**Benchtop autosampler for acid samples**

**Who and why**
- Trace-metal laboratories feed their spectrometers from racks of open acid samples, unattended for hours.
- Sales are through dealers, who install and repair on site. Electronics must be reachable with the sample deck in place and the leads connected.
- Volume: 300 a year.

**What it must hold**
- Six SLAS microplates (127.76 x 85.48 mm), or six racks for a 164 x 68 mm outline, or four large racks on pegs at 215 x 100 mm for 9.5 mm holes.
- One standards rack, for a 64 x 184 mm outline with one corner clipped 24 x 36 mm.
- 80 N of full racks in all.
- Two wells in which the probe is rinsed.

**What it must do**
- Carry a probe and its tube, 50 g, held by a 1/4-28 nut.
- Reach every microplate well, both rinse wells and the whole standards rack.
- Lower the probe 150 mm over the racks.
- Change vessels within 3 s, plus 1.5 s each way for lowering and lifting.
- Place the tip within 1 mm.
- Survive a probe that lands on a rack: 35 N upward at the holder.

**Limits**
- 850 x 330 x 510 mm, without hoses and power supply; 17 kg.
- External supply, 24 V and 144 W. No mains in the case.
- USB, RS485 and signal ports at the back.

**Environment and safety**
- Acid drops and fumes. No bare metal and no drive above open samples.
- The deck holds a 300 ml spill. Anything that gets inside drains to a 9 x 12 mm waste hose, away from the electronics.
- No moving part may shear or trap a finger.

**Maker**
- An instrument maker with a general machine shop.
- No moulds; each unit is built by one fitter.

The designer's answer:

**What the brief fixes**

- Two rows of plates lie either side of a centre line. With rows 77 mm out, a plate's last well row is at 77 + 42.7 - 11.2 = 108.5 mm.
- The worst load is the landed probe: 35 N at the end of the arm. Probe and tube weigh only 0.5 N.
- Acid will get inside, so it needs a planned path out.

**1. A travelling, turning column**

An overhead gantry reaches everything, but it puts rails and motors above open samples. A fixed post needs about 344 mm of arm to reach the far edge of the standards rack. That arm would sweep some 180 mm beyond a 330 mm deep machine, and folding it puts a joint over the samples.

So a 19 mm column travels 490 mm along a slot in the deck and turns about its own axis, and a slider on it carries a 115 mm arm. All three motors are under the deck and no wire goes to the arm. The arm covers the 108.5 mm row and both rinse wells.

**2. A plastic deck on a metal spine**

Deck and base are polypropylene, for the acid. It creeps, and at equal thickness aluminium is about fifty times stiffer (69 against 1.3 GPa). The travel rail therefore hangs under a 10 mm aluminium spine behind the slot, out of the drips. The spine stands on four legs, carries the back half of the deck, and is slotted so that the deck can grow. Ten posts prop its edges and the front half.

Over 600 mm between the outer legs, 40 N of racks and a 19 N sled bend it about 0.4 mm (I = 89 x 10³/12 = 7,400 mm⁴).

**3. Three drives below the deck**

- **Travel.** A belt would give the force but needs retensioning. A 12 mm screw of 25 mm lead doesn't, and makes 250 mm/s at 600 rpm. The NEMA 23 motor gives 0.78 N m at 2 A, so 0.34 N m at the driver's 0.88 A. That is 0.34 x 2π x 0.8/0.025 = 68 N at an assumed 80 % efficiency. The sled, about 1.9 kg, needs 4 N at 2 m/s², plus friction.
- **Swing.** A NEMA 17 drives the hub through 20 and 80 teeth: 0.42 x 4 = 1.7 N m. Arm and probe, taken as 0.15 kg at 115 mm, need 0.04 N m at 20 rad/s². One full step is 0.45°, or 0.9 mm at the probe, so the driver must microstep.
- **Lift.** A motor on the slider would need wires over the samples. Instead a screw of 12.7 mm lead runs inside the column, and a pin through a slit drives the slider. At 0.5 A the motor gives 0.125 N m, or 62 N before friction; 35 N is taken as the peak, to be measured at stall. The load is 1.5 N plus friction. The motor turns along with the swing to hold the height.

The landed probe puts 35 x 0.115 = 4.0 N m on the hub. Its two 6805 bearings, 28 mm apart, take 4.0/0.028 = 143 N each.

**4. A slider without play**

The column's 24 flutes turn the slider at any height. The broached ribs need 0.2 mm of play a side to run on an extruded tube, which is 2.4 mm at the probe. A sprung acetal pad presses the ribs into the flutes and follows their wear.

**5. An arm with no bare metal**

A 6 mm carbon rod carries the probe holder. At the socket's mouth it bears 35 x 88 = 3,080 N mm, or 145 MPa, a fraction of its strength. Ferrule, pins and thumb screw are PPS, the holder is PVC, the slider is acetal, and the drive screw's head is PTFE coated.

**6. Every drop has a way out**

- Rims 2 mm high round deck and slot hold 0.37 l on an empty deck, besides what the pockets take.
- Drips down the column leave a skirted collar for a roof-shaped gutter over the swing drive, and fall into a channel in the base.
- Drips through the slit are thrown off by a slinger, land in the motor adapter's cup and run out past the motor.
- The channel falls 1:90 to an open sump with a 7 mm outlet. If the hose blocks, a spillway 7.6 mm above the sump's floor spills outside the case.

**7. Leads and electronics**

Four 3.5 mm cables roll in an energy chain at R28, eight diameters. The chain's trough has a 44 mm side that shields the board behind it. Ports, inlet and switch sit at windows in the back cover, which comes off with four screws and carries no leads; only the plugs outside must be pulled. Plugs for the drives stand upright, within reach from the back.

**Making 300 a year without moulds**

- Deck and base: routed from polypropylene sheet, from both sides.
- Covers, panels, brackets and trough: laser-cut and bent. Cover edges are broken 0.3 mm for hands.
- Spine, blocks, sled, motor plate and adapter: milled aluminium. Rail seat and dowel holes are cut in one set-up, so rail and screw lie parallel.
- Gutter, rinse tower and holder: milled plastic.
- Hub, collar, cap, follower and slider: turned; the slider is then milled and broached.
- Column: fluted aluminium tube, sawn, slit and anodised, with a pilot at its foot.
- Bought: motors, lead screws, rail, bearings, belt, pulleys, energy chain, pumps, sensors, connectors and supply.

**Assembly and service**

1. Build the sled with hub, column, both motors, belt, gutter and collar.
2. Hang rail and sled on the spine; add screw, blocks, motor and legs.
3. Pass the column through the slot; screw spine, rinse tower and posts to the deck.
4. Weld the outlet into the base; fit trough, pumps, board and end panel.
5. Lower the deck and screw it from below; clip in the chain, plug in, slide on the covers.
6. Fit slider, cap and arm last, above the deck. They come off the same way for service.

Whether one fitter can do every step alone is to be shown on the first unit.

**Check against the brief**

| Target | Verdict |
|---|---|
| 850 x 330 x 510 mm | Met: 770.5 x 295 x 462, over the outlet barb and column cap |
| 17 kg | Met: 14.97 kg |
| Plates, racks, 80 N | Places met: pockets for 128.4 x 86, 164 x 68 and 64 x 184 mm, 9.5 mm holes at 215 x 100 mm; sag and creep to be tested |
| Reach | Microplates and rinse wells met: 384-well plates need 111 mm of arm, and the rinse wells a column at 222 and 226 mm, of 250. **Standards rack missed:** its far corner needs 135 mm, the arm has 115. With the travel cut for fingers, it must grow to 154 mm, which puts 35 x 0.154 = 5.4 N m on the hub |
| 150 mm of lowering | Met: 176 mm over the racks; about 144 mm over the rinse tower |
| 3 s and 1.5 s | Met by calculation: 2.0 s for full travel or a full turn, and 1.2 s for full lift, plus ramps |
| 50 g payload, 1/4-28 nut | Met: with it the lift carries 1.5 N of its 35 N, and the holder is tapped 1/4-28 |
| Tip within 1 mm | To be tested; the rail's roll with full racks is estimated at 1 mrad, 0.3 mm at arm height |
| 35 N at the probe | Met by calculation in rod (145 of some 1,000 MPa) and hub (143 N of 2.6 kN static load per bearing); the whole path to be tested |
| 300 ml spill | Met by volume on an empty, level deck: 0.37 l; the rinse tower's foot has no seal, so seepage there is to be tested. **Missed with solid racks in every pocket:** they leave about 109,000 mm² x 2 mm = 0.22 l, and some 0.03 l round them in the pockets. Rims 3 mm high must hold 109,000 x 3 = 0.33 l, on a deck of thicker sheet. Four large racks cover more, at least 4 x 215 x 100 = 86,000 mm², but the pockets under them take some 0.16 l, so the 3 mm must be checked against their outline |
| Acid drops and fumes | **Missed at slider, cap and column**, else to be tested: polypropylene and PVC stand them, but strong acid attacks the acetal of slider and cap and the anodised column, so splashes there must be wiped off, and for hours nobody is there. Slider, cap, follower, pad and the pad's plug must be PVDF, the lift nut an acid-proof plastic, and a fluoropolymer coat on the column must be tested for wear |
| Internal drainage | To be tested with water |
| No bare metal or drive over samples | Met; over the slot, the column's open slit shows the steel lift screw |
| Fingers | **Missed:** the collar closes to 8 mm from the slot's ends, with up to 70 N, and the slider closes on collar and cap, with up to 62 N before friction. Along the slot the gutter's ramps should lift a finger out, to be tried with a test finger. Travel 23.5 mm shorter at each end must leave 25 mm between skirt and slot's ends. A stop inside a column 25 mm longer must keep the slider 25 mm off collar and cap, which leaves 176 + 25 - 50 = 151 mm of lowering. The probe can pin a finger too, so the lift must back off when it stalls, and a stop button must sit at the front |
| 24 V, 144 W, no mains in the case, ports at the back | Met: 2.5 A with everything running and 2 A more as the vacuum pump starts make 108 W; the supply stands outside |
| Service access | Met: the board is reached from the back. Outside plugs are pulled to slide the cover off, and can then go back in |

Open until changed or tested:

- Until the arm grows, tubes in large racks must stand within 115 mm of the centre line, although the outer pegs are at 127. A longer arm fits the same slider but raises the 4.0 N m.
- A 100 N hand beside the slot may press its edge down about 2 mm, by estimate. The collar's skirt is only 2 mm below, so it could rub. The skirt must sit lower, or the slot's edge must be stiffened.
- The slot has no seal, so fumes reach drives and board. A purge of clean air, or lacquer on the board and coated drives, must be chosen and tried in acid fumes.
- There is no brake. The rocker switch cuts all drives, and friction with motor detent must hold the slider against 1.5 x 0.0127/(2π) = 0.003 N m. If it sinks with the power off, the lift motor needs a brake.

The model that follows still lacks:

- finger clearances, stall release and stop button
- longer arm, higher rims and acid-proof parts
- room under the slot's edge, and protection from fumes

All of them hold up its release.

design.py (build123d, millimetres) builds the pieces and their assembly, and ends with product, the parts list, where each made piece names the folder of its shop programs. Its other words: bodies: what moves as one, the first standing still; joins: how the copies of a body hold; joints: a tree, each at 0 in the pose drawn; after: joints that move first; stops: copies that meet at the end of a range; couples: gears, screws, belts and cables; springs: their two ends; cables: drawn only; order: each copy with the way it comes from, and how far; show: about six seconds of the product at work; beside: lies by the product; carries: the load of its use; yearly: how many are made in a year; spec: the ratings, loads, sizes and flows of such a product; drives: what moves each axis; tools: tool points with their payload; unit: two parts of one bought reducer or screw. Part 1 of 3:

FILE: design.py
"""Four-rack benchtop autosampler: a fluted column travels along the deck's slot and swings, and a slider lifts the probe arm."""
import math
from functools import cache

from build123d import *


# Threads and standard parts
PITCH = {2.5: 0.45, 3: 0.5, 4: 0.7, 5: 0.8, 6: 1}
CLEAR = {2.5: 2.9, 3: 3.4, 4: 4.5, 5: 5.5, 6: 6.6}
CAP_HEAD = {3: (5.5, 2.5), 4: (7, 3), 5: (8.5, 4)}  # ISO 4762: head, key
PAN_HEAD = {3: (5.6, 2.4), 4: (8, 3.1)}  # ISO 7045: head, height
THIN_NUT = {5: (8, 2.5), 6: (10, 3), 8: (13, 4)}  # ISO 4035: flats, height
BEARINGS = {"6805": (25, 28.8, 37, 7), "608": (8, 12.5, 22, 7), "684": (4, 5.6, 9, 4)}  # bore, inner ring, outside, width
INSERT_L = {3: 6, 4: 6, 5: 8}
CLINCH_HOLE = 4.2
UNF, UNF_PITCH, UNF_CORE = 6.35, 0.907, 5.5  # 1/4-28 UNF flat-bottom fluid port
BSP, BSP_PITCH = 13.16, 1.337  # Rp1/4
NEMA17, NEMA17_HOLES, NEMA17_PILOT, NEMA17_SHAFT = 42, 31, 22, 5
NEMA23, NEMA23_HOLES, NEMA23_PILOT, NEMA23_SHAFT = 57, 47.14, 38.1, 6.35
TRAVEL_MOTOR_L, SWING_MOTOR_L, LIFT_MOTOR_L, ENCODER_L = 56, 40, 34, 9
LEAD_IN, THREAD_RELIEF, PILOT_PLAY, DOWEL_PRESS, DOWEL_SLIP = 0.5, 1.5, 0.05, 2.98, 3.02
CLAMP_GAP = 0.3  # left open under what clamps a bearing ring, for the tolerance of the rings' widths
SHEET, BEND_R = 1.52, 1.6

# Deck
DECK_L, DECK_W, DECK_R, PLATE_T = 770, 295, 6, 12
RIM_W, RIM_H, POCKET_DEPTH, POCKET_R = 10, 2, 2, 3.5
TABLE = PLATE_T - RIM_H
SLOT_L, SLOT_W, SLOT_X = 528, 28, 5
SLOT_RIM, SLOT_EDGE = 3, 3.5
POCKET_PITCH, POCKET_Y = 193, 77
MICROPLATE, MICROPLATE_R = (128.4, 86), 2  # SLAS 1-2004 footprint, 127.76 x 85.48 with corners from R1.6, with play
MICRO_RACK = (164, 68)
POCKETS = [(i * POCKET_PITCH, j * POCKET_Y) for j in (-1, 1) for i in (-1, 0, 1)]
STANDARDS, STANDARDS_AT, STANDARDS_CLIP = (64, 184), (-312, 6), (24, 36)
PEG_D, PEG_DEPTH, PEG_X, PEG_Y = 9.5, 3, (29, 244), (27, 127)
PEGS = [(i * x, j * y) for i in (-1, 1) for j in (-1, 1) for x in PEG_X for y in PEG_Y]
RIM_HOLE_D, RIM_HOLE_DEPTH, RIM_END_Y, RIM_BACK_PITCH = 4, 6, 103, 155
RIM_HOLES = [(i * (DECK_L - RIM_W) / 2, j * RIM_END_Y) for i in (-1, 1) for j in (-1, 1)] + [(i * RIM_BACK_PITCH, (DECK_W - RIM_W) / 2) for i in (-1, 0, 1)]

# Case
HEIGHT, FOOT_SHOW, INSIDE_H = 460, 2, 120
FLOOR_Z = FOOT_SHOW + PLATE_T
DECK_Z = FLOOR_Z + INSIDE_H
WALL_L, WALL_W, WALL_R, BASE_LIP = 736, 286, 14, 2.5
WALL_H, END_X = INSIDE_H - 0.6, WALL_L / 2 - SHEET
COVER_EDGE = 0.3  # the covers' cut edges are broken
RETURN_Y, LAP, SEAM, COVER_HOLE, COVER_SCREW_Z, PILLAR_IN = 110, 16, 1.5, 4, (20, 100), 12
POST_AF, POST_STUD, POST_X, POST_Y, POST_SINK = 10, 7, (130, 352), 135.5, 6
POST_RELIEF, POST_THREAD, PROP_Y = 1.5, 13, -98
POSTS = [(i * x, j * POST_Y) for i in (-1, 1) for j in (-1, 1) for x in POST_X] + [(i * POCKET_PITCH / 2, PROP_Y) for i in (-1, 1)]
LIMITER_D, LIMITER_HOLE, LIMITER_FLANGE = 8, 7.8, (12, 1)
FOOT_D, FOOT_H, FOOT_AT, FOOT_BESIDE = 20, 6, ((113, 117), (332, 130)), 20
RECESS_X, RECESS_W = 316, 82
VENT, VENT_PITCH, VENT_COUNT, VENT_AT = (4, 36), 10, 12, (-20, 92)

# Rinse tower
TOWER, TOWER_R, TOWER_AT, TOWER_SINK = (38, 66, 144), 6, (337, 16), 2
TROUGH, WEIR_D, WEIR_DROP = (29, 60, 8), 18, 4
WELL_D, WELL_DEPTH, WELL_Y = 14, 110, 15.5
FEED_D, DRAIN_D, PORT_DEPTH, PORT_THREAD, FEED_GAP = 3.5, 11.8, 10, 8, 1
TOWER_SCREWS, TOWER_WINDOW = [(-12, -27), (12, 27)], (22, 46)
TOWER_Z = DECK_Z + TABLE - TOWER_SINK

COLUMN_X, TRAVEL = 212, (-240, 250)
SPINE_X, SPINE_Y, SPINE_T = (-309, 312), (38, 127), 10
SPINE_Z = DECK_Z - SPINE_T
SPINE_SCREW_X, SPINE_SCREW_Y, SPINE_SLIP = (-285, -95, 95, 275), (72, 113), 3
SPINE_SCREWS = [(x, y) for x in SPINE_SCREW_X for y in SPINE_SCREW_Y]
RAIL_Y, RAIL_W, RAIL_H, RAIL_L, RAIL_PITCH, RAIL_SEAT = 50, 15, 10, 588, 40, 1  # MGN15 rail
RAIL_X = sum(TRAVEL) / 2
RAIL_HOLES = [(RAIL_X + RAIL_PITCH * k, RAIL_Y) for k in range(-7, 8)]
CARRIAGE, CARRIAGE_HOLES, CARRIAGE_X, GUIDE_H = (42, 32, 12), (20, 25), 24, 16
PAD_W, BUFFER, BUFFER_Z = 80, (15, 10), 97
LEG, LEG_L, BACK_LEG_X, BACK_LEG_Y = (10, RAIL_W), SPINE_Z + RAIL_SEAT - FLOOR_Z, (-265, 207), 120
STOP_LEGS = [(x + i * (PAD_W / 2 + BUFFER[1] + LEG[0] / 2), RAIL_Y) for i, x in zip((-1, 1), TRAVEL)]
BACK_LEGS = [(x, BACK_LEG_Y) for x in BACK_LEG_X]
LEGS = STOP_LEGS + BACK_LEGS
SCREW_Y, SCREW_Z, SCREW_D, SCREW_LEAD = 91, 91, 12, 25
HANG = SPINE_Z - SCREW_Z
BLOCK_T, BLOCK_W, BLOCK_LIP, LIP_D, CAP_HOLES, CAP_T = 16, 40, 2 + CLAMP_GAP, 17, 26, 4.76
FIXED_X, FLOAT_X = -261, SPINE_X[1]  # outer faces of the bearing blocks
BEARING_X = FIXED_X - CLAMP_GAP
PLATE_W, MOTOR_PLATE_T = 58, 10
HANGER_X = (SPINE_X[0] + MOTOR_PLATE_T / 2, FIXED_X + BLOCK_T / 2, FLOAT_X - BLOCK_T / 2)
HANGER_SCREW, HANGER_DOWEL, HANGER_SINK, HANGER_THREAD, HANGER_PIN = 9, 16, 4.5, 8.5, 8
NUT_D, NUT_FLANGE, NUT_HOLES = 24, (42, 8), 24
COUPLING, COUPLING_X, SCREW_END = (25, 30), -297, 20
COUPLING_SCREWS = [(7.5, 4, z) for z in (4.5, COUPLING[1] - 4.5)]
HOME_AT, HOME_SWITCH, HOME_HOLES, HOME_NOSE = (-222, SCREW_Y), (11, 26, 3), 19, (8, 11)

SLED_Z, SLED_H, SLED_UNDER, MOTOR_SEAT = 72, 40, 28, 34
CARRIAGE_SEAT = SPINE_Z + RAIL_SEAT - GUIDE_H - SLED_Z
BOSS, BOSS_R, TONGUE_W, LUG_T, LUG_W, RIB_W, SLED_R = (64, 48), 4, 52, 27, 36, 16, 7
ADAPTER_T, ADAPTER_FLOOR, ADAPTER_HOLES, SPIGOT_H, SPIGOT_BORE = 8, 4.5, (53, 30), 3 + CLAMP_GAP, 33
PILOT_DEPTH, CUP_FLOOR, STANDPIPE, STANDPIPE_H = 2.2, 3.5, (9, 7.2), 6
WEEP_X, WEEP_W, WEEP_FALL, DRIP_GROOVE, DRIP_X = 12, 14, 1.5, (20, 2.4, 0.8), 27
SLINGER, SLINGER_BORE, SLINGER_H, SLINGER_SKIRT, SLINGER_CONE, SLINGER_GAP = (12.5, 10.5), 6.5, 7, 3.5, 2, 1
HUB_BORE, HUB_RING, HUB_SEAT, HUB_BEARING_W = BEARINGS["6805"]
SPACER_L, HUB_THREAD, HUB_NUT_AF, HUB_NUT_H, HUB_FLANGE_T = 21, 22, 27, 5.5, 2.5
LOWER_Z = SLED_Z - CLAMP_GAP + SPIGOT_H
UPPER_Z = LOWER_Z + HUB_BEARING_W + SPACER_L
HUB_Z, HUB_SHOULDER = LOWER_Z - HUB_NUT_H, HUB_NUT_H + 2 * CLAMP_GAP
FLAG_Z = UPPER_Z + HUB_BEARING_W + HUB_FLANGE_T
PULLEY_Z = FLAG_Z + SHEET
PULLEY_H, PULLEY_HUB, BELT_W, BELT_PITCH, BELT_LINE = 9, 7, 6, 2, 0.25  # 2GT
HUB_TEETH, MOTOR_TEETH, SWING_Y, BELT_ADJUST = 80, 20, -63, 3
MOTOR_STEP_Y = SWING_Y + NEMA17 / 2 + BELT_ADJUST
INNER_SPACER, OUTER_SPACER = (HUB_RING - 0.3, HUB_BORE + 0.1), (HUB_SEAT - 0.1, SPIGOT_BORE)
FLAG_D, FLAG_TIP, SENSOR_R, SENSOR_L = 36, 7, 29.5, 20
HUB_TOP, HUB_FLAT, HUB_PIN_Z, HUB_PASSAGE = 131.5, 1, 96, 16
GUTTER, GUTTER_FLOOR, GUTTER_WALL, GUTTER_SIDE, GUTTER_LIFT = (120, 48), 1.5, 2, 3, 11
KNUCKLE_X, ROOF_FALL, RAMP_ANGLE = 27.5, 3, 30
GUTTER_EARS, EAR_D, EAR_R = [(i * 22, y) for y in (-34, 30) for i in (-1, 1)], 8, 5
KERB, KERB_H = (30, 26.5), 7.5
SKIRT, SKIRT_T, SKIRT_DROP, SKIRT_ANGLE = (35, 32), 0.5, 3, 35
TRAVEL_MAGNET, SWING_MAGNET, MAGNET_PLAY = (6, 3), (4, 1.5), 0.1
LIFT_FACE = SLED_Z - CLAMP_GAP - ADAPTER_T

# Column and lift
COLUMN_D, FLUTES, FLUTE_D = 19, 24, 1.6
COLUMN_BORE, SLIT, SOCKET_D, COLUMN_Z, PILOT_FIT = 13.6, 4.8, 18.7, 90, 0.03
SOCKET_L = HUB_TOP - COLUMN_Z
PILOT_L = SOCKET_L + 1
COLUMN_FIT = COLUMN_D + 0.2  # collar and cap go over a column at its upper limit, 0.15 large and anodised
COLLAR_D, COLLAR_TOP = 22, 197
CAP_D, CAP_H = 24.5, 16
CAP_Z = FOOT_SHOW + HEIGHT - CAP_H
CAP_SOCKET, CAP_SEAT, CAP_RELIEF = 8, BEARINGS["684"][2] - 0.08, (6.5, 2.5)
CAP_SINK, SUNK_HEAD = 5.2, 4.7  # ISO 7046 M2.5
COLUMN_L = CAP_Z + CAP_SOCKET - COLUMN_Z
SLIDER_D, SLIDER_H, SLIDER_EDGE, TOP_GAP = 34, 73, 1, 0.5
SLIDER_TOP = CAP_Z - TOP_GAP
LIFT = (COLLAR_TOP - SLIDER_TOP + SLIDER_H, TOP_GAP)
ARM_BOSS_W, ARM_BOSS_FILLET = 12, 5
ARM_BOSS = [(27.5, -18), (22.5, -22), (22.5, -35), (SLIDER_D / 2, -38)]  # radius, height from the top
SPOT, ARM_DROP, DRIVE_DROP, THUMB_X = 0.5, 11, 29, 20.5
ARM_X, DRIVE_X = ARM_BOSS[0][0] - SPOT, ARM_BOSS[1][0] - SPOT
SPLINE_PLAY, SPLINE_RELIEF, SLIDER_RELIEF = 0.2, (9.5, 0.45), (20.5, 18)  # 0.4 of play across, for an extruded column
DRIVE_HEAD, DRIVE_SLOT, DRIVE_THREAD, DRIVE_PIN, DRIVE_HOLE = (8, 3), (1.2, 1.2), (5, 11.5), (3.9, 6.8), 4
GIB_DROP, GIB_SEAT, GIB_THREAD, GIB_THREAD_L, GIB_BORE, GIB_HEAD, GIB_SLOT = 27, 15.8, 10, 5.5, 6, (12, 4.7), (1.2, 1)
GIB_PAD, GIB_STEM, GIB_LIFT = (GIB_BORE - 0.06, 3), 4, 0.8
GIB_WIRE, GIB_SPRING_D, GIB_COILS, GIB_FREE, GIB_FITTED = 0.6, 5.6, 4, 8, 5.5  # 2.3 N/mm, 5.7 N as fitted
GIB_DEPTH = COLUMN_D / 2 + GIB_PAD[1] + GIB_FITTED - GIB_SEAT + GIB_THREAD_L
LIFT_SCREW_D, LIFT_LEAD, LIFT_NUT, LIFT_NUT_THREAD = 6.35, 12.7, (12.7, 12), (10, 15)
FOLLOWER_D, FOLLOWER_L, FOLLOWER_BORE, FOLLOWER_PIN = 13.2, 33, 7, 26
NUT_PIN, NUT_PIN_Z, PIN_PRESS, PIN_SINK = (2, 3), 7, 0.05, 0.1
FOLLOWER_Z = SLIDER_TOP - DRIVE_DROP - FOLLOWER_PIN
SLIT_Z = [SLIDER_TOP - DRIVE_DROP - COLUMN_Z + end + spare for end, spare in zip(LIFT, (-2, 2))]
COLUMN_HOLES = ((HUB_PIN_Z - COLUMN_Z, DOWEL_SLIP), (COLUMN_L - CAP_SOCKET / 2, 2.5))

# Arm
REACH, ROD_D, FERRULE_D, FERRULE_L, THUMB, THUMB_L = 115, 6, 9, 13, (9, 8.5), 12
SHANK_L, SHANK_FIT, SHANK_FLAT, HOLDER_GRIP, GLUE_GAP = 15, 0.06, (0.6, 5), 22, 0.1
HOLDER, HOLDER_UP, SLEEVE_D, SLEEVE_L, WEB_T, WEB = (11, 10), 25, 8.4, 37, 3, (32.5, 21)
PROBE_D, ARM_PIN, ARM_PIN_IN, ARM_PIN_TIP = 3.3, (2, 6), 4, -2
ARM_Z = SLIDER_TOP - ARM_DROP
ROD_X = (ARM_X - SHANK_L, REACH - SLEEVE_L + HOLDER_GRIP)

BASE_END, BASIN_X, BASIN_W, BASIN_R, BASIN_FLAT, BASIN_SIDE = WALL_L / 2 + BASE_LIP, (-350, 359), 48, 5, 10, 1 / 10
BASIN_KERB, BASIN_KERB_END, HOSE_RUN_X, HOSE_RUN_W = (2, 3), 100, 340.5, 21
CHANNELS = [  # upper end, heading, length, width, depth at that end, and fall
    ((BASIN_X[0], 0), 0, BASIN_X[1] - BASIN_X[0], BASIN_W, 0.5, 1 / 90),  # under the slot
    ((HOSE_RUN_X, -112), 90, 102, HOSE_RUN_W, 4, 1 / 50), ((HOSE_RUN_X, 119), -90, 109, HOSE_RUN_W, 4, 1 / 50),  # under the hoses
    ((280, -100), 0, 64, 24, 2.5, 1 / 50), ((268, 104.5), 0, 76, 29, 2.3, 1 / 50)]  # under the rinse pumps and the vacuum pump
OUTLET_Z, OUTLET_D, OUTLET_L, OUTLET_BORE, OUTLET_HOSE, OUTLET_FLANGE, OUTLET_TAIL = 8, 9, 10, 7, 12, (11.5, 3), 12
SUMP, SUMP_FLOOR = (30, 16), OUTLET_Z - OUTLET_BORE / 2 - FOOT_SHOW - 0.1
SPILL_Y, SPILL_W, SPILL_DEPTH = 40, 16, 2
DUCT_X, DUCT_W, DUCT_LIP, DUCT_WALL, DUCT_END, DUCT_SCREW_Y = (-125, 280), 47, 12, 44, 8, 65.5
DUCT_SCREWS = [(DUCT_X[0] + DUCT_END, DUCT_SCREW_Y), (DUCT_X[1] - DUCT_END, DUCT_SCREW_Y)]
CHAIN, CHAIN_INSIDE, CHAIN_R, CHAIN_PITCH, CHAIN_LINKS = (26, 12.5), (20, 10.3), 28, 13, 28
CHAIN_FLOOR, CHAIN_Z = (CHAIN[1] - CHAIN_INSIDE[1]) / 2, FLOOR_Z + SHEET
ANCHOR_X, ANCHOR_L, ANCHOR_COMB, ANCHOR_HOLES, ANCHOR_THREAD = -5, 12, 5, 8, 9
FIXED_ANCHOR_X, RIB_Z = RAIL_X + ANCHOR_X, CHAIN_Z + 2 * CHAIN_R + CHAIN[1]
FIXED_ANCHOR_SCREWS, SLED_ANCHOR_SCREWS = [[(x - ANCHOR_L / 2, RAIL_Y + j * ANCHOR_HOLES / 2) for j in (-1, 1)] for x in (FIXED_ANCHOR_X, ANCHOR_X)]
CABLE_D, CABLE_PITCH = 3.5, 4.5
LANES = [(k - 1.5) * CABLE_PITCH for k in range(4)]
PUMP_AT, PUMP_Z, PUMP_FLANGE, PUMP_HOLES, PUMP_MOTOR, PUMP_PORTS, PUMP_BARB = (303, -85), (50, 92), 40, 32, (28, 46), (10, 13), 27
BRACKET_FOOT, BRACKET_HOLES = 22, (28, 14)
PUMP_BRACKET, INLET_PANEL, SPLASH_WALL = (44, 102), (56, 52), (61, 52)  # width, height
VACUUM_AT, VACUUM_HOLES, VACUUM_PORTS, VACUUM_UNION_Y, MOUNT = (278, 105), (60, 46), (9, 20), 93, (8, 8)
VACUUM_Z = FLOOR_Z + MOUNT[1]
RINSE_Y = PUMP_AT[1] - PUMP_PORTS[1]
RINSE_UNION_Z = (69, 93)
UNIONS = [(RINSE_Y, z) for z in RINSE_UNION_Z] + [(VACUUM_UNION_Y + i * VACUUM_PORTS[0], VACUUM_Z + VACUUM_PORTS[1]) for i in (-1, 1)]
UNION_OUT, UNION_IN, BARB_L, TUBE_D = 12, 16, 9, 4
GROMMET_D, GROMMETS = 8, [(329, PUMP_Z[0] - PUMP_PORTS[0]), (TOWER_AT[0], PUMP_Z[1] - PUMP_PORTS[0])]
INLET_AT, INLET_D, INLET_FLANGE, SWITCH_AT, SWITCH_HOLE, SWITCH_BEZEL = (155, 50), 16, 20, (182, 50), (19.4, 13.1), (21, 15)
INLET_PANEL_AT, SPLASH_WALL_AT = (169, WALL_W / 2 - SHEET - 0.5), (218, 109.5)

BOARD, BOARD_R, BOARD_AT, BOARD_LIFT, BOARD_HOLE = (190, 64, 1.6), 2, (-20, 108), 6, 3.2
BOARD_HOLES = [(x, y) for x in (-90, 0, 90) for y in (-27, 27)]
BOARD_TOP = FLOOR_Z + BOARD_LIFT + BOARD[2]
PLUG_OUT, PORT_OUT = 4, 1
SOCKETS = {  # width, depth, height, and the mouth's width, height and depth
    "Two-way": (7.4, 11.5, 6.1, 5.8, 4.5, 6), "Three-way": (9.9, 7, 5.75, 8.3, 4.2, 5.5), "Four-way": (12.4, 7, 5.75, 10.8, 4.2, 5.5),
    "Five-way": (14.9, 7, 5.75, 13.3, 4.2, 5.5), "Power": (8.4, 9.2, 7.3, 7, 5.6, 6),
    "USB": (12, 16.5, 11, 8.5, 7.8, 9), "RS485": (15.3, 17.7, 13.5, 11.9, 8.3, 13), "Signal": (22.4, 9.2, 7.3, 21, 5.6, 6)}
TOP_ENTRY, SOCKET_INSET = ("Three-way", "Four-way", "Five-way"), 5.8  # finger and thumb reach these plugs from the back, over the board
FRONT, BACK, LEFT, RIGHT = 0, 180, -90, 90
LEADS = {  # socket, edge of the board, place along that edge
    "lift motor": ("Four-way", FRONT, -74), "encoder": ("Five-way", FRONT, -57), "swing motor": ("Four-way", FRONT, -40), "swing home": ("Three-way", FRONT, -25),
    "travel motor": ("Four-way", LEFT, -10), "travel home": ("Three-way", LEFT, 10),
    "pump 1": ("Two-way", RIGHT, -18), "pump 2": ("Two-way", RIGHT, -8), "vacuum": ("Two-way", RIGHT, 2), "power": ("Power", RIGHT, 15)}
PORTS = {"usb": ("USB", BACK, 70), "rs485 1": ("RS485", BACK, 42), "rs485 2": ("RS485", BACK, 20), "io": ("Signal", BACK, -22)}
PORT_PLAY, TALL_PLUG = 1.5, {"Signal": 11.1}
PORT_PEGS = {"USB": (2.3, 12, 10.3), "RS485": (3.2, 11.4, 7.6)}  # hole, span, distance from the mouth

# Supply
BRICK, BRICK_AT, BRICK_RIBS, BRICK_LABEL = (180, 76, 40), (40, -279), (30, 4), (117, 40)
DC_EXIT, MAINS_PLUG_AT, DC_PLUG_AT, DC_PLUG_TURN, FERRITE_AT = -15, (40, -164, 12.5), (-149, -213, 8), 140, (-66, -227, 8)

LOW = (Align.CENTER, Align.CENTER, Align.MIN)
HIGH = (Align.CENTER, Align.CENTER, Align.MAX)
CUT = Mode.SUBTRACT
UP, DOWN, EAST, WEST, NORTH, SOUTH = (0, 0, 1), (0, 0, -1), (1, 0, 0), (-1, 0, 0), (0, 1, 0), (0, -1, 0)
BRACKET_FACE = Plane((0, 0, -FLOOR_Z), EAST, SOUTH)


def corners(dx, dy=None, at=(0, 0)):
    """The four points of a rectangular hole pattern."""
    return [(at[0] + i * dx / 2, at[1] + j * (dy or dx) / 2) for i in (-1, 1) for j in (-1, 1)]


def facing(point, way):
    """A place whose z axis points that way."""
    return Plane(point, x_dir=NORTH if way[0] else EAST, z_dir=way).location


def section(*points):
    """A half section (radius, z) to revolve about Z."""
    with BuildSketch(Plane.XZ) as half:
        Polygon(*points, align=None)
    return half.sketch


def strip(*points, plane=Plane.XY, radius=BEND_R):
    """The section of bent sheet whose middle runs through these corners."""
    with BuildSketch(plane) as bent:
        with BuildLine():
            FilletPolyline(*points, radius=radius + SHEET / 2)
            offset(amount=SHEET / 2, closed=True)
        make_face()
        for end, before in ((points[0], points[1]), (points[-1], points[-2])):
            with Locations(Vector(end) + (Vector(end) - Vector(before)).normalized() * SHEET):
                Rectangle(2 * SHEET, 2 * SHEET, mode=CUT)
    return bent.sketch


@cache
def tapped(d, depth, pitch=None):
    """A blind tapped hole under z = 0, drilled three pitches deeper than its thread."""
    pitch = pitch or PITCH[d]
    with BuildPart() as hole:
        Cylinder(d / 2, depth, align=HIGH)
        Cylinder((d - pitch) / 2, depth + 3 * pitch, align=HIGH)
    return hole.part


@cache
def seat(d, depth, lead=LEAD_IN):
    """A bore under z = 0 with a lead-in."""
    with BuildPart() as hole:
        revolve(section((0, 0), (d / 2 + lead, 0), (d / 2, -lead), (d / 2, -depth), (0, -depth)), Axis.Z)
    return hole.part


def insert_hole(d):
    return seat(d + 1, INSERT_L[d] + 0.5, 0.3)


def socket_place(kind, edge, along):
    """Where a socket's mouth stands on the board; the ports reach over its edge to the wall."""
    out = BOARD[1 if edge in (FRONT, BACK) else 0] / 2 + PORT_OUT * (edge == BACK)
    place = Rot(0, 0, edge) * Pos(-along if edge == LEFT else along, -out, BOARD[2])
    return place * Pos(0, SOCKET_INSET, SOCKETS[kind][1]) * Rot(X=-90) if kind in TOP_ENTRY else place


BOARD_POSTS = [(BOARD_AT[0] + x, BOARD_AT[1] + y) for x, y in BOARD_HOLES]
MOUNTS = corners(*VACUUM_HOLES, VACUUM_AT)
PUMP_BRACKET_PLACE, INLET_PANEL_PLACE, SPLASH_WALL_PLACE = [Pos(*at, FLOOR_Z) * Rot(Z=turn) for at, turn in ((PUMP_AT, 0), (INLET_PANEL_AT, 180), (SPLASH_WALL_AT, -90))]
BRACKET_SCREWS = [tuple((place * Pos(i * BRACKET_HOLES[0] / 2, BRACKET_HOLES[1])).position)[:2] for place in (PUMP_BRACKET_PLACE, INLET_PANEL_PLACE, SPLASH_WALL_PLACE) for i in (-1, 1)]
BASE_INSERTS = BOARD_POSTS + MOUNTS + DUCT_SCREWS + BRACKET_SCREWS + FIXED_ANCHOR_SCREWS
TOWER_POINTS = [(TOWER_AT[0] + x, TOWER_AT[1] + y) for x, y in TOWER_SCREWS]
LEFT_PILLARS = [(POST_AF / 2 - END_X, j * PILLAR_IN) for j in (-1, 1)]
RIGHT_PILLARS = [(END_X - SHEET - POST_AF / 2, TOWER_AT[1] + j * (RECESS_W / 2 + PILLAR_IN)) for j in (-1, 1)]
PILLARS = LEFT_PILLARS + RIGHT_PILLARS
LIMITERS = POSTS + PILLARS + LEGS
FEET = [p for x, y in FOOT_AT for p in corners(2 * x, 2 * y)] + [(x + i * FOOT_BESIDE, y) for i, (x, y) in zip((1, -1, 1, 1), LEGS)]  # one beside each leg, so that the base doesn't bend under the drive
PANEL_SCREWS, LEFT_SCREWS = [[(y, z) for _, y in pair for z in COVER_SCREW_Z] for pair in (RIGHT_PILLARS, LEFT_PILLARS)]
LAP_SCREWS = [(j * (RETURN_Y + LAP / 2), z) for j in (-1, 1) for z in COVER_SCREW_Z]
HANGER_SCREWS = [(x, SCREW_Y + i * HANGER_SCREW) for x in HANGER_X for i in (-1, 1)]
HANGER_DOWELS = [(x, SCREW_Y + i * HANGER_DOWEL) for x in HANGER_X for i in (-1, 1)]
HOME_SCREWS = [(HOME_AT[0], HOME_AT[1] + i * HOME_HOLES / 2) for i in (-1, 1)]
CARRIAGE_SCREWS = [p for i in (-1, 1) for p in corners(*CARRIAGE_HOLES, (i * CARRIAGE_X, RAIL_Y))]
PUMP_SCREWS = [(i * PUMP_HOLES / 2, z + i * PUMP_HOLES / 2) for z in PUMP_Z for i in (-1, 1)]


# ---------------------------------------------------------------- case

def table_plan():
    """The rims keep a spill on the deck, off the bench and out of the slot."""
    with BuildSketch(Plane.XY.offset(TABLE)) as plan:
        RectangleRounded(DECK_L - 2 * RIM_W, DECK_W - 2 * RIM_W, DECK_R)
        with Locations((SLOT_X, 0)):
            SlotOverall(SLOT_L + 2 * SLOT_RIM, SLOT_W + 2 * SLOT_RIM, mode=CUT)
    return plan.sketch


def make_deck():
    with BuildPart() as deck:
        with BuildSketch():
            RectangleRounded(DECK_L, DECK_W, DECK_R)
        extrude(amount=PLATE_T)
        chamfer(deck.edges().group_by(Axis.Z)[0] + deck.edges().group_by(Axis.Z)[-1], LEAD_IN)
        extrude(table_plan(), RIM_H, mode=CUT)
        with BuildSketch(Plane.XY.offset(TABLE)) as pockets:
            with Locations(POCKETS):
                RectangleRounded(*MICROPLATE, MICROPLATE_R)
                RectangleRounded(*MICRO_RACK, POCKET_R)
            with Locations(STANDARDS_AT):
                x, y = STANDARDS[0] / 2, STANDARDS[1] / 2
                Polygon((-x, -y), (x, -y), (x, y), (STANDARDS_CLIP[0] - x, y), (-x, y - STANDARDS_CLIP[1]), align=None)
            fillet(pockets.faces().sort_by(Axis.X)[0].vertices(), POCKET_R)
        extrude(amount=-POCKET_DEPTH, mode=CUT)
        with BuildSketch(Plane.XY.offset(TABLE)), Locations(TOWER_AT):
            RectangleRounded(TOWER[0] + 0.4, TOWER[1] + 0.4, TOWER_R)
        extrude(amount=-TOWER_SINK, mode=CUT)
        with BuildSketch():
            with Locations((SLOT_X, 0)):
                SlotOverall(SLOT_L, SLOT_W)
            with Locations(TOWER_AT):
                RectangleRounded(*TOWER_WINDOW, TOWER_R)
            with Locations(TOWER_POINTS):
                Circle(CLEAR[4] / 2)
        extrude(amount=PLATE_T, mode=CUT)
        chamfer(deck.faces().sort_by(Axis.Z)[0].inner_wires().sort_by(SortBy.LENGTH)[-1].edges(), SLOT_EDGE)
        with Locations([(*p, TABLE) for p in PEGS]):
            Hole(PEG_D / 2, PEG_DEPTH)
        with Locations([(*p, PLATE_T) for p in RIM_HOLES]):
            Hole(RIM_HOLE_D / 2, RIM_HOLE_DEPTH)
        for points, d in ((POSTS, 5), (SPINE_SCREWS, 4)):
            with Locations([facing((*p, 0), DOWN) for p in points]):
                add(insert_hole(d), mode=CUT)
    return deck.part


def channel(length, width, fall):
    """A channel of the basin: it falls along x from the origin, and its sides fall to a flat strip in the middle."""
    flat, half = BASIN_FLAT / 2, width / 2
    edge, top = (half - flat) * BASIN_SIDE, 2 * PLATE_T
    with BuildPart() as room:
        with BuildSketch(Plane.YZ):
            Polygon((-flat, 0), (flat, 0), (half, edge), (half, top), (-half, top), (-half, edge), align=None)
        extrude(amount=length * math.hypot(1, fall), dir=(1, 0, -fall))
        fillet(room.edges().filter_by(Axis.Z), BASIN_R)
    return room.part


def channel_place(start, heading, depth):
    return Pos(*start, PLATE_T - depth) * Rot(Z=heading)


def basin_kerb_plan():
    """Round the shallow end of the long channel."""
    left, wall = BASIN_X[0] - BASIN_KERB[0], BASIN_KERB[0]
    with BuildSketch(Plane.XY.offset(PLATE_T)) as plan:
        with Locations((left, 0)):
            Rectangle(BASIN_KERB_END - left, BASIN_W + 2 * wall, align=(Align.MIN, Align.CENTER))
        fillet(plan.vertices().group_by(Axis.X)[0], BASIN_R + wall)
    return plan.sketch


def sump_plan():
    with BuildSketch(Plane.XY.offset(SUMP_FLOOR)) as plan, Locations((BASIN_X[1], 0)):
        RectangleRounded(*SUMP, BASIN_R, align=(Align.MAX, Align.CENTER))
    return plan.sketch


def make_base():
    """Channels under the slot and the pumps fall to a sump, which lies open in the end panel's recess and drains at its floor; if the hose blocks, it spills there."""
    with BuildPart() as base:
        with BuildSketch():
            RectangleRounded(WALL_L + 2 * BASE_LIP, WALL_W + 2 * BASE_LIP, WALL_R + BASE_LIP)
        extrude(amount=PLATE_T)
        chamfer(base.edges().group_by(Axis.Z)[0], 2 * LEAD_IN)
        chamfer(base.edges().group_by(Axis.Z)[-1], LEAD_IN)
        with Locations([(*p, PLATE_T) for p in BASE_INSERTS]):
            add(insert_hole(3), mode=CUT)
        extrude(basin_kerb_plan(), BASIN_KERB[1])
        for start, heading, length, width, depth, fall in CHANNELS:
            with Locations(channel_place(start, heading, depth)):
                add(channel(length, width, fall), mode=CUT)
        extrude(sump_plan(), PLATE_T, mode=CUT)
        with Locations((BASE_END, SPILL_Y, PLATE_T)):
            Box(2 * (BASE_END - HOSE_RUN_X), SPILL_W, SPILL_DEPTH, align=HIGH, mode=CUT)
        with Locations(facing((BASE_END - OUTLET_L, 0, OUTLET_Z - FOOT_SHOW), EAST)):  # the barb's socket
            Cylinder(OUTLET_D / 2, OUTLET_L, align=LOW, mode=CUT)
            CounterSinkHole(OUTLET_BORE / 2, OUTLET_D / 2, BASE_END - OUTLET_L - BASIN_X[1], 118)
        with Locations([facing((*p, 0), DOWN) for p in LIMITERS]):
            CounterBoreHole(LIMITER_HOLE / 2, LIMITER_FLANGE[0] / 2 + 0.25, POST_SINK + LIMITER_FLANGE[1])
        with Locations([facing((*p, 0), DOWN) for p in FEET]):
            CounterBoreHole(2, FOOT_D / 2 + 0.5, FOOT_H - FOOT_SHOW)
    return base.part


def basin_barb_outside():
    spigot, flange, neck, (_, t) = (OUTLET_D - PILOT_PLAY) / 2, OUTLET_FLANGE[0] / 2, OUTLET_D / 2 + 0.1, OUTLET_FLANGE
    middle = t + OUTLET_TAIL / 2
    return [(spigot - 0.3, -OUTLET_L), (spigot, 0.3 - OUTLET_L), (spigot, 0), (flange, 0), (flange, t), (neck, t), (neck, middle), (neck + 0.5, middle), (neck - 0.2, t + OUTLET_TAIL)]


def make_basin_barb():
    """For a 9 x 12 hose; it is welded into the base, which is too thin for a thread round so wide a bore."""
    outside = basin_barb_outside()
    with BuildPart() as tail:
        revolve(section((OUTLET_BORE / 2, outside[0][1]), *outside, (OUTLET_BORE / 2, outside[-1][1])), Axis.Z)
    return tail.part


def cover_line(side):
    x, y = (WALL_L - SHEET) / 2, side * (WALL_W - SHEET) / 2
    return [(x, side * RETURN_Y), (x, y), (-x, y), (-x, side * SEAM / 2)]


def cover(side):
    """Half of the wall, standing on z = 0; four screws free it to slide off to the front or the back."""
    with BuildPart() as half:
        extrude(strip(*cover_line(side), radius=WALL_R - SHEET), WALL_H, dir=UP)
        rims = half.faces().filter_by(Axis.Z) + half.faces().filter_by(Axis.Y).sort_by(SortBy.AREA)[:2]
        chamfer([edge for edge in rims.edges() if edge.length > 2 * SHEET], COVER_EDGE)
        with Locations([facing((way[0] * WALL_L / 2, y, z), way) for way, screws in ((EAST, LAP_SCREWS), (WEST, LEFT_SCREWS)) for y, z in screws if y * side > 0]):
            Hole(COVER_HOLE / 2, 2 * SHEET)
    return half.part


def make_front_cover():
    return cover(-1)


def make_back_cover():
    with BuildPart() as back:
        add(cover(1))
        with BuildSketch(Plane((0, WALL_W / 2, -FLOOR_Z), EAST, SOUTH)):
            for kind, _, along in PORTS.values():
                width, height = SOCKETS[kind][0], TALL_PLUG.get(kind, SOCKETS[kind][2])
                with Locations((BOARD_AT[0] - along, BOARD_TOP + height / 2)):
                    RectangleRounded(width + PORT_PLAY, height + PORT_PLAY, 1)
            with Locations(INLET_AT):
                Circle(INLET_FLANGE / 2 + 1)
            with Locations(SWITCH_AT):
                RectangleRounded(SWITCH_BEZEL[0] + 2, SWITCH_BEZEL[1] + 2, 1)
            with Locations(VENT_AT), GridLocations(VENT_PITCH, 0, VENT_COUNT, 1):
                SlotOverall(VENT[1], VENT[0], rotation=90)
        extrude(amount=SHEET, mode=CUT)
        chamfer([edge for side in back.faces().sort_by(SortBy.AREA)[-2:] for window in side.inner_wires() for edge in window.edges()], COVER_EDGE)
    return back.part


def panel_line():
    x0, x1, half = RECESS_X + SHEET / 2, END_X - SHEET / 2, (RECESS_W - SHEET) / 2
    near, far = TOWER_AT[1] - half, TOWER_AT[1] + half
    return [(x1, -RETURN_Y - LAP), (x1, near), (x0, near), (x0, far), (x1, far), (x1, RETURN_Y + LAP)]


def make_end_panel():
    """Stays on the base with its hoses when the covers come off; its recess walls off the tower's fittings from the drives."""
    with BuildPart() as panel:
        extrude(strip(*panel_line()), WALL_H, dir=UP)
        for points, d in ((LAP_SCREWS, CLINCH_HOLE), (PANEL_SCREWS, COVER_HOLE), ([(y, z - FLOOR_Z) for y, z in UNIONS], CLEAR[6])):
            with Locations([facing((END_X, y, z), EAST) for y, z in points]):
                Hole(d / 2, 2 * SHEET)
        with Locations([facing((x, TOWER_AT[1] - RECESS_W / 2, z - FLOOR_Z), SOUTH) for x, z in GROMMETS]):
            Hole(GROMMET_D / 2, 2 * SHEET)
    return panel.part


def make_pillar():
    """Stands on the base and takes the screws of a cover or of the end panel."""
    with BuildPart() as pillar:
        with BuildSketch():
            RegularPolygon(POST_AF / 2, 6, major_radius=False)
        extrude(amount=WALL_H)
        with Locations(facing((0, 0, 0), DOWN)):
            add(tapped(5, POST_THREAD), mode=CUT)
        with Locations([facing((0, POST_AF / 2, z), NORTH) for z in COVER_SCREW_Z]):
            Hole(1.5, POST_AF)
    return pillar.part


def make_post():
    with BuildPart() as post:
        with BuildSketch():
            RegularPolygon(POST_AF / 2, 6, major_radius=False)
        extrude(amount=INSIDE_H)
        top = INSIDE_H + POST_STUD
        revolve(section((0, INSIDE_H), (1.9, INSIDE_H), (1.9, INSIDE_H + POST_RELIEF), (2.5, INSIDE_H + POST_RELIEF), (2.5, top - 0.6), (1.9, top), (0, top)), Axis.Z)
        with Locations(facing((0, 0, 0), DOWN)):
            add(tapped(5, POST_THREAD), mode=CUT)
    return post.part


def make_tower():
    """Each well is fed from below and overflows its weir into the trough, which drains between them."""
    with BuildPart() as tower:
        with BuildSketch():
            RectangleRounded(*TOWER[:2], TOWER_R)
        extrude(amount=TOWER[2])
        chamfer(tower.edges().group_by(Axis.Z)[0] + tower.edges().group_by(Axis.Z)[-1], LEAD_IN)
        with BuildSketch(Plane.XY.offset(TOWER[2])):
            RectangleRounded(*TROUGH[:2], TOWER_R + 2)
        extrude(amount=-TROUGH[2], mode=CUT)
        with Locations((0, 0, TOWER[2] - TROUGH[2])), GridLocations(0, 2 * WELL_Y, 1, 2):
            Cylinder(WEIR_D / 2, TROUGH[2] - WEIR_DROP, align=LOW)
        point = WELL_D / 2 * math.tan(math.radians(31))
        with GridLocations(0, 2 * WELL_Y, 1, 2):
            with Locations((0, 0, TOWER[2] - WELL_DEPTH)):
                Cylinder(WELL_D / 2, WELL_DEPTH, align=LOW, mode=CUT)
                Cone(0, WELL_D / 2, point, align=HIGH, mode=CUT)
            Cylinder(FEED_D / 2, TOWER[2], align=LOW, mode=CUT)
            Cylinder(UNF_CORE / 2, PORT_DEPTH, align=LOW, mode=CUT)  # the fitting's nose seals on this floor
            Cylinder(UNF / 2, PORT_THREAD, align=LOW, mode=CUT)  # 1/4-28 UNF
        Cylinder(DRAIN_D / 2, TOWER[2], align=LOW, mode=CUT)
        Cylinder(BSP / 2, PORT_DEPTH + 2, align=LOW, mode=CUT)  # Rp1/4, sealed with PTFE tape
        with Locations([facing((*p, 0), DOWN) for p in TOWER_SCREWS]):
            add(tapped(4, 14), mode=CUT)
    return tower.part


def duct_line():
    half = (DUCT_W - SHEET) / 2
    return [(RAIL_Y - half, DUCT_WALL), (RAIL_Y - half, SHEET / 2), (RAIL_Y + half, SHEET / 2), (RAIL_Y + half, DUCT_LIP)]


def make_duct():
    """The trough in which the energy chain rolls; its tall side stands beside the basin, as the splash wall of chain and board."""
    with BuildPart() as duct:
        extrude(strip(*duct_line(), plane=Plane.YZ.offset(DUCT_X[0])), DUCT_X[1] - DUCT_X[0], dir=EAST)
        with Locations(DUCT_SCREWS + FIXED_ANCHOR_SCREWS):
            Hole(CLEAR[3] / 2, 2 * SHEET)
    return duct.part


def bracket_line(height):
    return [(BRACKET_FOOT, SHEET / 2), (SHEET / 2, SHEET / 2), (SHEET / 2, height)]


def upright(width, height):
    """A bent bracket with its face on y = 0 and its foot toward +y."""
    with BuildPart() as part:
        extrude(strip(*bracket_line(height), plane=Plane.YZ), width / 2, both=True)
        with Locations((0, BRACKET_HOLES[1])), GridLocations(BRACKET_HOLES[0], 0, 2, 1):
            Hole(CLEAR[3] / 2, 2 * SHEET)
    return part.part


def make_bracket():
    with BuildPart() as bracket:
        add(upright(*PUMP_BRACKET))
        with BuildSketch(BRACKET_FACE):
            with Locations([(0, z) for z in PUMP_Z]):
                Circle(PUMP_MOTOR[0] / 2 + 0.5)
            with Locations(PUMP_SCREWS):
                Circle(CLINCH_HOLE / 2)
        extrude(amount=-SHEET, mode=CUT)
    return bracket.part


def make_inlet_panel():
    """Keeps inlet and switch on the base, behind windows in the back cover, which so comes off without leads."""
    with BuildPart() as panel:
        add(upright(*INLET_PANEL))
        with BuildSketch(BRACKET_FACE):
            with Locations((INLET_PANEL_AT[0] - INLET_AT[0], INLET_AT[1])):
                Circle(INLET_D / 2 + 0.2)
            with Locations((INLET_PANEL_AT[0] - SWITCH_AT[0], SWITCH_AT[1])):
                Rectangle(*SWITCH_HOLE)
        extrude(amount=-SHEET, mode=CUT)
    return panel.part


def make_splash_wall():
    """Parts the vacuum pump from switch, inlet and board."""
    with BuildPart() as wall:
        add(upright(*SPLASH_WALL))
        with Locations(facing((SPLASH_WALL_AT[1] - VACUUM_AT[1], 0, MOUNT[1] + VACUUM_PORTS[1]), SOUTH)):
            Hole(GROMMET_D / 2, SHEET)
    return wall.part


def make_board():
    with BuildPart() as board:
        with BuildSketch():
            RectangleRounded(*BOARD[:2], BOARD_R)
            with Locations(BOARD_HOLES):
                Circle(BOARD_HOLE / 2, mode=CUT)
        extrude(amount=BOARD[2])
        for kind, edge, along in PORTS.values():
            if kind in PORT_PEGS:
                d, span, back = PORT_PEGS[kind]
                with Locations(socket_place(kind, edge, along) * Pos(Y=back)), GridLocations(span, 0, 2, 1):
                    Hole(d / 2)
    return board.part


# ---------------------------------------------------------------- travel

def make_spine():
    """Stands on four legs and carries rail, lead screw and the back half of the deck; z = 0 is its underside."""
    with BuildPart() as spine:
        with Locations((sum(SPINE_X) / 2, sum(SPINE_Y) / 2)):
            Box(SPINE_X[1] - SPINE_X[0], SPINE_Y[1] - SPINE_Y[0], SPINE_T, align=LOW)
        with Locations((0, RAIL_Y)):
            Box(DECK_L, RAIL_W + 0.1, RAIL_SEAT, align=LOW, mode=CUT)
        with BuildSketch(), Locations(BACK_LEGS):
            SlotCenterToCenter(LEG[1] + 1, LEG[0] + 0.1)
        extrude(amount=RAIL_SEAT, mode=CUT)
        with BuildSketch():
            for points, d in ((RAIL_HOLES + HOME_SCREWS, 3), (HANGER_DOWELS, DOWEL_PRESS), (SPINE_SCREWS[:2], CLEAR[4])):
                with Locations(points):
                    Circle(d / 2)
            with Locations(SPINE_SCREWS[2:]):  # slots let the plastic deck grow
                SlotCenterToCenter(SPINE_SLIP, 5)
        extrude(amount=SPINE_T, mode=CUT)
        with Locations([(*p, SPINE_T) for p in HANGER_SCREWS + LEGS]):
            CounterBoreHole(CLEAR[4] / 2, 4, HANGER_SINK)
    return spine.part


def make_leg():
    """Its seat in the spine keeps it from turning; the two just beyond the rail's ends carry the buffers."""
    with BuildPart() as leg:
        Box(*LEG, LEG_L, align=LOW)
        with Locations((0, 0, LEG_L)):
            add(tapped(4, HANGER_THREAD + 1), mode=CUT)
        with Locations(facing((0, 0, 0), DOWN)):
            add(tapped(5, POST_THREAD), mode=CUT)
        with Locations(facing((LEG[0] / 2, 0, BUFFER_Z - FLOOR_Z), EAST)):
            Hole(2, LEG[0])
    return leg.part


def hanger_holes(thickness):
    """Screw and dowel holes in the top of a piece that hangs from the spine."""
    with BuildPart() as holes:
        with Locations([facing((i * HANGER_SCREW, HANG, thickness / 2), NORTH) for i in (-1, 1)]):
            add(tapped(4, HANGER_THREAD))
        with Locations([facing((i * HANGER_DOWEL, HANG, thickness / 2), NORTH) for i in (-1, 1)]):
            add(seat(DOWEL_SLIP, HANGER_PIN, 0.3))
    return holes.part


def make_block():
    """Lead screw along z, spine toward +y; the bore opens at the top, away from the sled."""
    with BuildPart() as block:
        with BuildSketch(), Locations((0, (HANG - BLOCK_W / 2) / 2)):
            RectangleRounded(BLOCK_W, HANG + BLOCK_W / 2, 1)
        extrude(amount=BLOCK_T)
        Hole(LIP_D / 2)
        with Locations((0, 0, BLOCK_T)):
            add(seat(BEARINGS["608"][2], BLOCK_T - BLOCK_LIP), mode=CUT)
            with Locations(corners(CAP_HOLES)):
                add(tapped(3, 8), mode=CUT)
        add(hanger_holes(BLOCK_T), mode=CUT)
    return block.part


def make_bearing_cap():
    with BuildPart() as cap:
        with BuildSketch():
            RectangleRounded(BLOCK_W - 2, BLOCK_W - 2, 4)
            Circle(LIP_D / 2 + 1, mode=CUT)
            with Locations(corners(CAP_HOLES)):
                Circle(CLEAR[3] / 2 + 0.1, mode=CUT)
        extrude(amount=CAP_T)
    return cap.part


def make_motor_plate():
    with BuildPart() as plate:
        with BuildSketch():
            with Locations((0, (HANG - PLATE_W / 2) / 2)):
                RectangleRounded(PLATE_W, HANG + PLATE_W / 2, 1)
            with Locations(corners(NEMA23_HOLES)):  # NEMA 23
                Circle(2, mode=CUT)
        extrude(amount=MOTOR_PLATE_T)
        with Locations((0, 0, MOTOR_PLATE_T)):
            add(seat(NEMA23_PILOT + PILOT_PLAY, MOTOR_PLATE_T), mode=CUT)
        add(hanger_holes(MOTOR_PLATE_T), mode=CUT)
    return plate.part

def sled_plan():
    tongue, boss, pad = TONGUE_W / 2, BOSS[0] / 2, PAD_W / 2
    front, back, tail = SWING_Y - tongue, SCREW_Y - NUT_FLANGE[0] / 2 - 1, SCREW_Y + LUG_W / 2
    side = [(tongue, front), (tongue, -BOSS[1] / 2 - 14), (boss, -BOSS[1] / 2 - 2), (boss, BOSS[1] / 2 - 6), (pad, BOSS[1] / 2 + 4), (pad, back)]
    with BuildSketch(Plane.XY.offset(SLED_UNDER)) as plan:
        Polygon(*side, (LUG_T, back), (LUG_T, tail), (0, tail), (0, back), *[(-x, y) for x, y in side[::-1]], align=None)
        fillet([v for v in plan.vertices() if v.Y < tail - 1 and (v.Y < back - 1 or abs(v.X) < pad)], SLED_R)
    return plan.sketch


def sled_bosses():
    with BuildSketch() as bosses:
        RectangleRounded(*BOSS, BOSS_R)
        with Locations((LUG_T / 2, SCREW_Y)):
            Rectangle(LUG_T, LUG_W)
    return bosses.sketch


def sled_rib():
    """Its ends meet the buffers, and the energy chain hangs under it."""
    with BuildSketch(Plane.XY.offset(SLED_UNDER)) as rib, Locations((0, RAIL_Y)):
        Rectangle(PAD_W, RIB_W)
    return rib.sketch


def make_sled():
    """Origin on the column's axis, at the underside of the bearing boss."""
    with BuildPart() as sled:
        extrude(sled_plan(), SLED_H - SLED_UNDER, dir=UP)
        extrude(sled_bosses(), SLED_UNDER, dir=UP)
        extrude(sled_rib(), SLED_Z + SLED_UNDER - RIB_Z, dir=DOWN)
        with Locations((0, MOTOR_STEP_Y, MOTOR_SEAT)):
            Box(PAD_W, PAD_W, SLED_H, align=(Align.CENTER, Align.MAX, Align.MAX), mode=CUT)
        with Locations((0, RAIL_Y, CARRIAGE_SEAT)):
            Box(2 * PAD_W, CARRIAGE[1] + 0.1, SLED_H, align=LOW, mode=CUT)
        with BuildSketch():
            Circle(SPIGOT_BORE / 2)
            with Locations((0, SWING_Y)):  # NEMA 17, slotted to tension the belt
                SlotCenterToCenter(BELT_ADJUST, NEMA17_PILOT + 0.2, rotation=90)
                with Locations(corners(NEMA17_HOLES)):
                    SlotCenterToCenter(BELT_ADJUST, CLEAR[3], rotation=90)
            for points, d in ((CARRIAGE_SCREWS, CLEAR[3]), (GUTTER_EARS, 3), ([(0, -SENSOR_R)], 5)):
                with Locations(points):
                    Circle(d / 2)
        extrude(amount=SLED_H, mode=CUT)
        with Locations(facing((0, 0, 0), DOWN)):
            add(seat(HUB_SEAT, UPPER_Z + HUB_BEARING_W - SLED_Z), mode=CUT)
            with Locations(corners(*ADAPTER_HOLES)):
                add(tapped(4, 10), mode=CUT)
        with Locations(facing((LUG_T, SCREW_Y, SCREW_Z - SLED_Z), EAST)):
            Cylinder(NUT_FLANGE[0] / 2 + 0.5, PAD_W, align=LOW, mode=CUT)
            add(seat(NUT_D + 0.1, LUG_T + SLED_R), mode=CUT)
            with Locations(corners(NUT_HOLES)):
                add(tapped(4, 10), mode=CUT)
        with Locations([facing((*p, RIB_Z - SLED_Z), DOWN) for p in SLED_ANCHOR_SCREWS]):
            add(tapped(3, ANCHOR_THREAD), mode=CUT)
        with Locations((LUG_T / 2, SCREW_Y, SLED_H)):
            Hole((TRAVEL_MAGNET[0] + MAGNET_PLAY) / 2, TRAVEL_MAGNET[1])
    return sled.part


# ---------------------------------------------------------------- swing and lift

def weep_line():
    return [(WEEP_X, CUP_FLOOR), (BOSS[0] / 2, CUP_FLOOR - WEEP_FALL)]


def make_adapter():
    """Centres the lift motor under the hub, and clamps the hub bearings' outer rings. What comes down the column lands on its floor, round a standpipe, and runs out past the motor."""
    with BuildPart() as adapter:
        with BuildSketch():
            RectangleRounded(*BOSS, BOSS_R)
            with Locations(corners(*ADAPTER_HOLES)):
                Circle(CLEAR[4] / 2, mode=CUT)
        extrude(amount=ADAPTER_T)
        with Locations((0, 0, ADAPTER_T)):
            Cylinder((HUB_SEAT - PILOT_PLAY) / 2, SPIGOT_H, align=LOW)
            with Locations(corners(NEMA17_HOLES)):  # NEMA 17
                CounterBoreHole(CLEAR[3] / 2, 3, ADAPTER_T - ADAPTER_FLOOR)
        chamfer(adapter.edges().group_by(Axis.Z)[-1], 0.3)
        with Locations((0, 0, CUP_FLOOR)):
            Cylinder(SPIGOT_BORE / 2, ADAPTER_T + SPIGOT_H, align=LOW, mode=CUT)
            Cylinder(STANDPIPE[0] / 2, STANDPIPE_H, align=LOW)
        Hole(STANDPIPE[1] / 2)
        with BuildSketch(Plane.XZ):
            Polygon(*weep_line(), (BOSS[0] / 2, 2 * ADAPTER_T), (WEEP_X, 2 * ADAPTER_T), align=None)
        extrude(amount=WEEP_W / 2, both=True, mode=CUT)
        with BuildSketch(), Locations((DRIP_X, 0)):  # keeps drops from creeping back to the motor
            SlotOverall(*DRIP_GROOVE[:2], rotation=90)
        extrude(amount=DRIP_GROOVE[2], mode=CUT)
        with Locations(facing((0, 0, 0), DOWN)):
            add(seat(NEMA17_PILOT + PILOT_PLAY, PILOT_DEPTH), mode=CUT)
    return adapter.part


def slinger_outside():
    r = SLINGER[0] / 2
    return [(r, -SLINGER_SKIRT), (r, SLINGER_H - SLINGER_CONE), (r - SLINGER_CONE, SLINGER_H)]


def make_slinger():
    """Bonded on the lift screw, whose thread the glue fills; its skirt overhangs the adapter's standpipe."""
    bore, skirt = SLINGER_BORE / 2, SLINGER[1] / 2
    with BuildPart() as slinger:
        revolve(section(*slinger_outside(), (bore, SLINGER_H), (bore, 0), (skirt, 0), (skirt, -SLINGER_SKIRT)), Axis.Z)
    return slinger.part


def hub_outside():
    thread, journal, ring, root = HUB_THREAD / 2, (HUB_BORE - 0.01) / 2, HUB_RING / 2, HUB_THREAD / 2 - 0.7
    shoulder, flange, top = HUB_SHOULDER, FLAG_Z - HUB_Z, HUB_TOP - HUB_Z
    return [(root, 0), (thread, 0.7), (thread, shoulder - THREAD_RELIEF), (root, shoulder - THREAD_RELIEF), (root, shoulder), (journal - LEAD_IN, shoulder), (journal, shoulder + LEAD_IN),
            (journal, flange - HUB_FLANGE_T), (ring, flange - HUB_FLANGE_T), (ring, flange), (journal - 0.01, flange), (journal - 0.01, top - LEAD_IN), (journal - LEAD_IN, top)]


def make_hub():
    top = HUB_TOP - HUB_Z
    with BuildPart() as hub:
        revolve(section((HUB_PASSAGE / 2, 0), *hub_outside(), (HUB_PASSAGE / 2, top)), Axis.Z)
        with Locations((0, 0, top)):
            add(seat(SOCKET_D, SOCKET_L, 0.3), mode=CUT)
        with Locations((0, HUB_BORE / 2 - HUB_FLAT, FLAG_Z - HUB_Z)):  # for the pulley's set screw and the flag
            Box(HUB_BORE, 2, top, align=(Align.CENTER, Align.MIN, Align.MIN), mode=CUT)
        with Locations(facing((0, HUB_BORE / 2, HUB_PIN_Z - HUB_Z), NORTH)):
            Hole(DOWEL_PRESS / 2, 6)
    return hub.part


def make_hub_nut():
    with BuildPart() as nut:
        with BuildSketch():
            RegularPolygon(HUB_NUT_AF / 2, 6, major_radius=False)
        extrude(amount=HUB_NUT_H - 1)
        Cylinder(HUB_NUT_AF / 2 - 0.1, HUB_NUT_H, align=LOW)  # the nose touches the inner ring only
        Hole(HUB_THREAD / 2)
    return nut.part


def spacer(outside, bore):
    with BuildPart() as ring:
        Cylinder(outside / 2, SPACER_L, align=LOW)
        Hole(bore / 2)
    return ring.part


def make_inner_spacer():
    return spacer(*INNER_SPACER)


def make_outer_spacer():
    return spacer(*OUTER_SPACER)


def column_section():
    with BuildSketch() as profile:
        Circle(COLUMN_D / 2)
        with PolarLocations(COLUMN_D / 2, FLUTES, start_angle=180 / FLUTES):
            Circle(FLUTE_D / 2, mode=CUT)
        Circle(COLUMN_BORE / 2, mode=CUT)
    return profile.sketch


def column_pilot():
    r = (SOCKET_D - PILOT_FIT) / 2
    return [(r - 0.3, 0), (r, 0.3), (r, PILOT_L)]


def make_column():
    with BuildPart() as column:
        extrude(column_section(), COLUMN_L)
        revolve(section(*column_pilot(), (COLUMN_D, PILOT_L), (COLUMN_D, 0)), Axis.Z, mode=CUT)  # the pilot sets it true in the hub, and its flutes take the glue
        with BuildSketch(Plane.YZ), Locations((0, sum(SLIT_Z) / 2)):
            SlotCenterToCenter(SLIT_Z[1] - SLIT_Z[0], SLIT, rotation=90)
        extrude(amount=COLUMN_D, mode=CUT)  # the drive screw's slit
        for z, d in COLUMN_HOLES:  # for the hub's pin and the cap's screw
            with Locations(facing((0, COLUMN_D / 2, z), NORTH)):
                Hole(d / 2, 5)
    return column.part


def collar_outside():
    rise = (SKIRT[0] - COLLAR_D) / 2 * math.tan(math.radians(SKIRT_ANGLE))
    return [(SKIRT[0] / 2, -SKIRT_DROP), (SKIRT[0] / 2, SKIRT_T), (COLLAR_D / 2, SKIRT_T + rise), (COLLAR_D / 2, COLLAR_TOP - HUB_TOP)]


def collar_inside():
    bore = COLUMN_FIT / 2
    return [(SKIRT[1] / 2, -SKIRT_DROP), (SKIRT[1] / 2, 0), (bore + 0.3, 0), (bore, 0.3), (bore, COLLAR_TOP - HUB_TOP)]


def make_collar():
    """Stands on the hub and ends the lift's stroke. Its glue stops the flutes, and its skirt sheds drips into the gutter."""
    with BuildPart() as collar:
        revolve(section(*collar_outside(), *collar_inside()[::-1]), Axis.Z)
    return collar.part


def make_flag():
    """Bonded on the hub's flat, under the pulley; its magnet marks the swing's zero."""
    with BuildPart() as flag:
        with BuildSketch() as plan:
            Circle(FLAG_D / 2)
            with Locations((0, -SENSOR_R / 2)):
                SlotCenterToCenter(SENSOR_R, FLAG_TIP, rotation=90)
            fillet(plan.vertices().filter_by_position(Axis.Y, -FLAG_D / 2, -FLAG_D / 4), FLAG_TIP / 2)
            with BuildSketch(mode=CUT):
                Circle(HUB_BORE / 2 + GLUE_GAP)
                with Locations((0, HUB_BORE / 2 - HUB_FLAT + GLUE_GAP)):
                    Rectangle(HUB_BORE, 2, align=(Align.CENTER, Align.MIN), mode=CUT)
            with Locations((0, -SENSOR_R)):
                Circle(SWING_MAGNET[0] / 2 + MAGNET_PLAY, mode=CUT)
        extrude(amount=SHEET)
    return flag.part


def gutter_floor(lift=0):
    """Half of the floor, as (x, z) from the ridge over the knuckle to the toe."""
    toe, z = GUTTER[0] / 2, GUTTER_FLOOR + lift
    return [(0, z + KNUCKLE_X * math.tan(math.radians(ROOF_FALL))), (KNUCKLE_X, z), (toe, z - (toe - KNUCKLE_X) * math.tan(math.radians(RAMP_ANGLE)))]


def gutter_underside():
    toe, z = gutter_floor(-GUTTER_WALL / math.cos(math.radians(RAMP_ANGLE)))[-1]
    return [(0, 0), (toe + z / math.tan(math.radians(RAMP_ANGLE)), 0), (toe, z)]


def gutter_section(lower, upper):
    with BuildSketch(Plane.XZ) as both:
        Polygon(*lower, *upper[::-1], align=None)
        mirror(about=Plane.YZ)
    return both.sketch
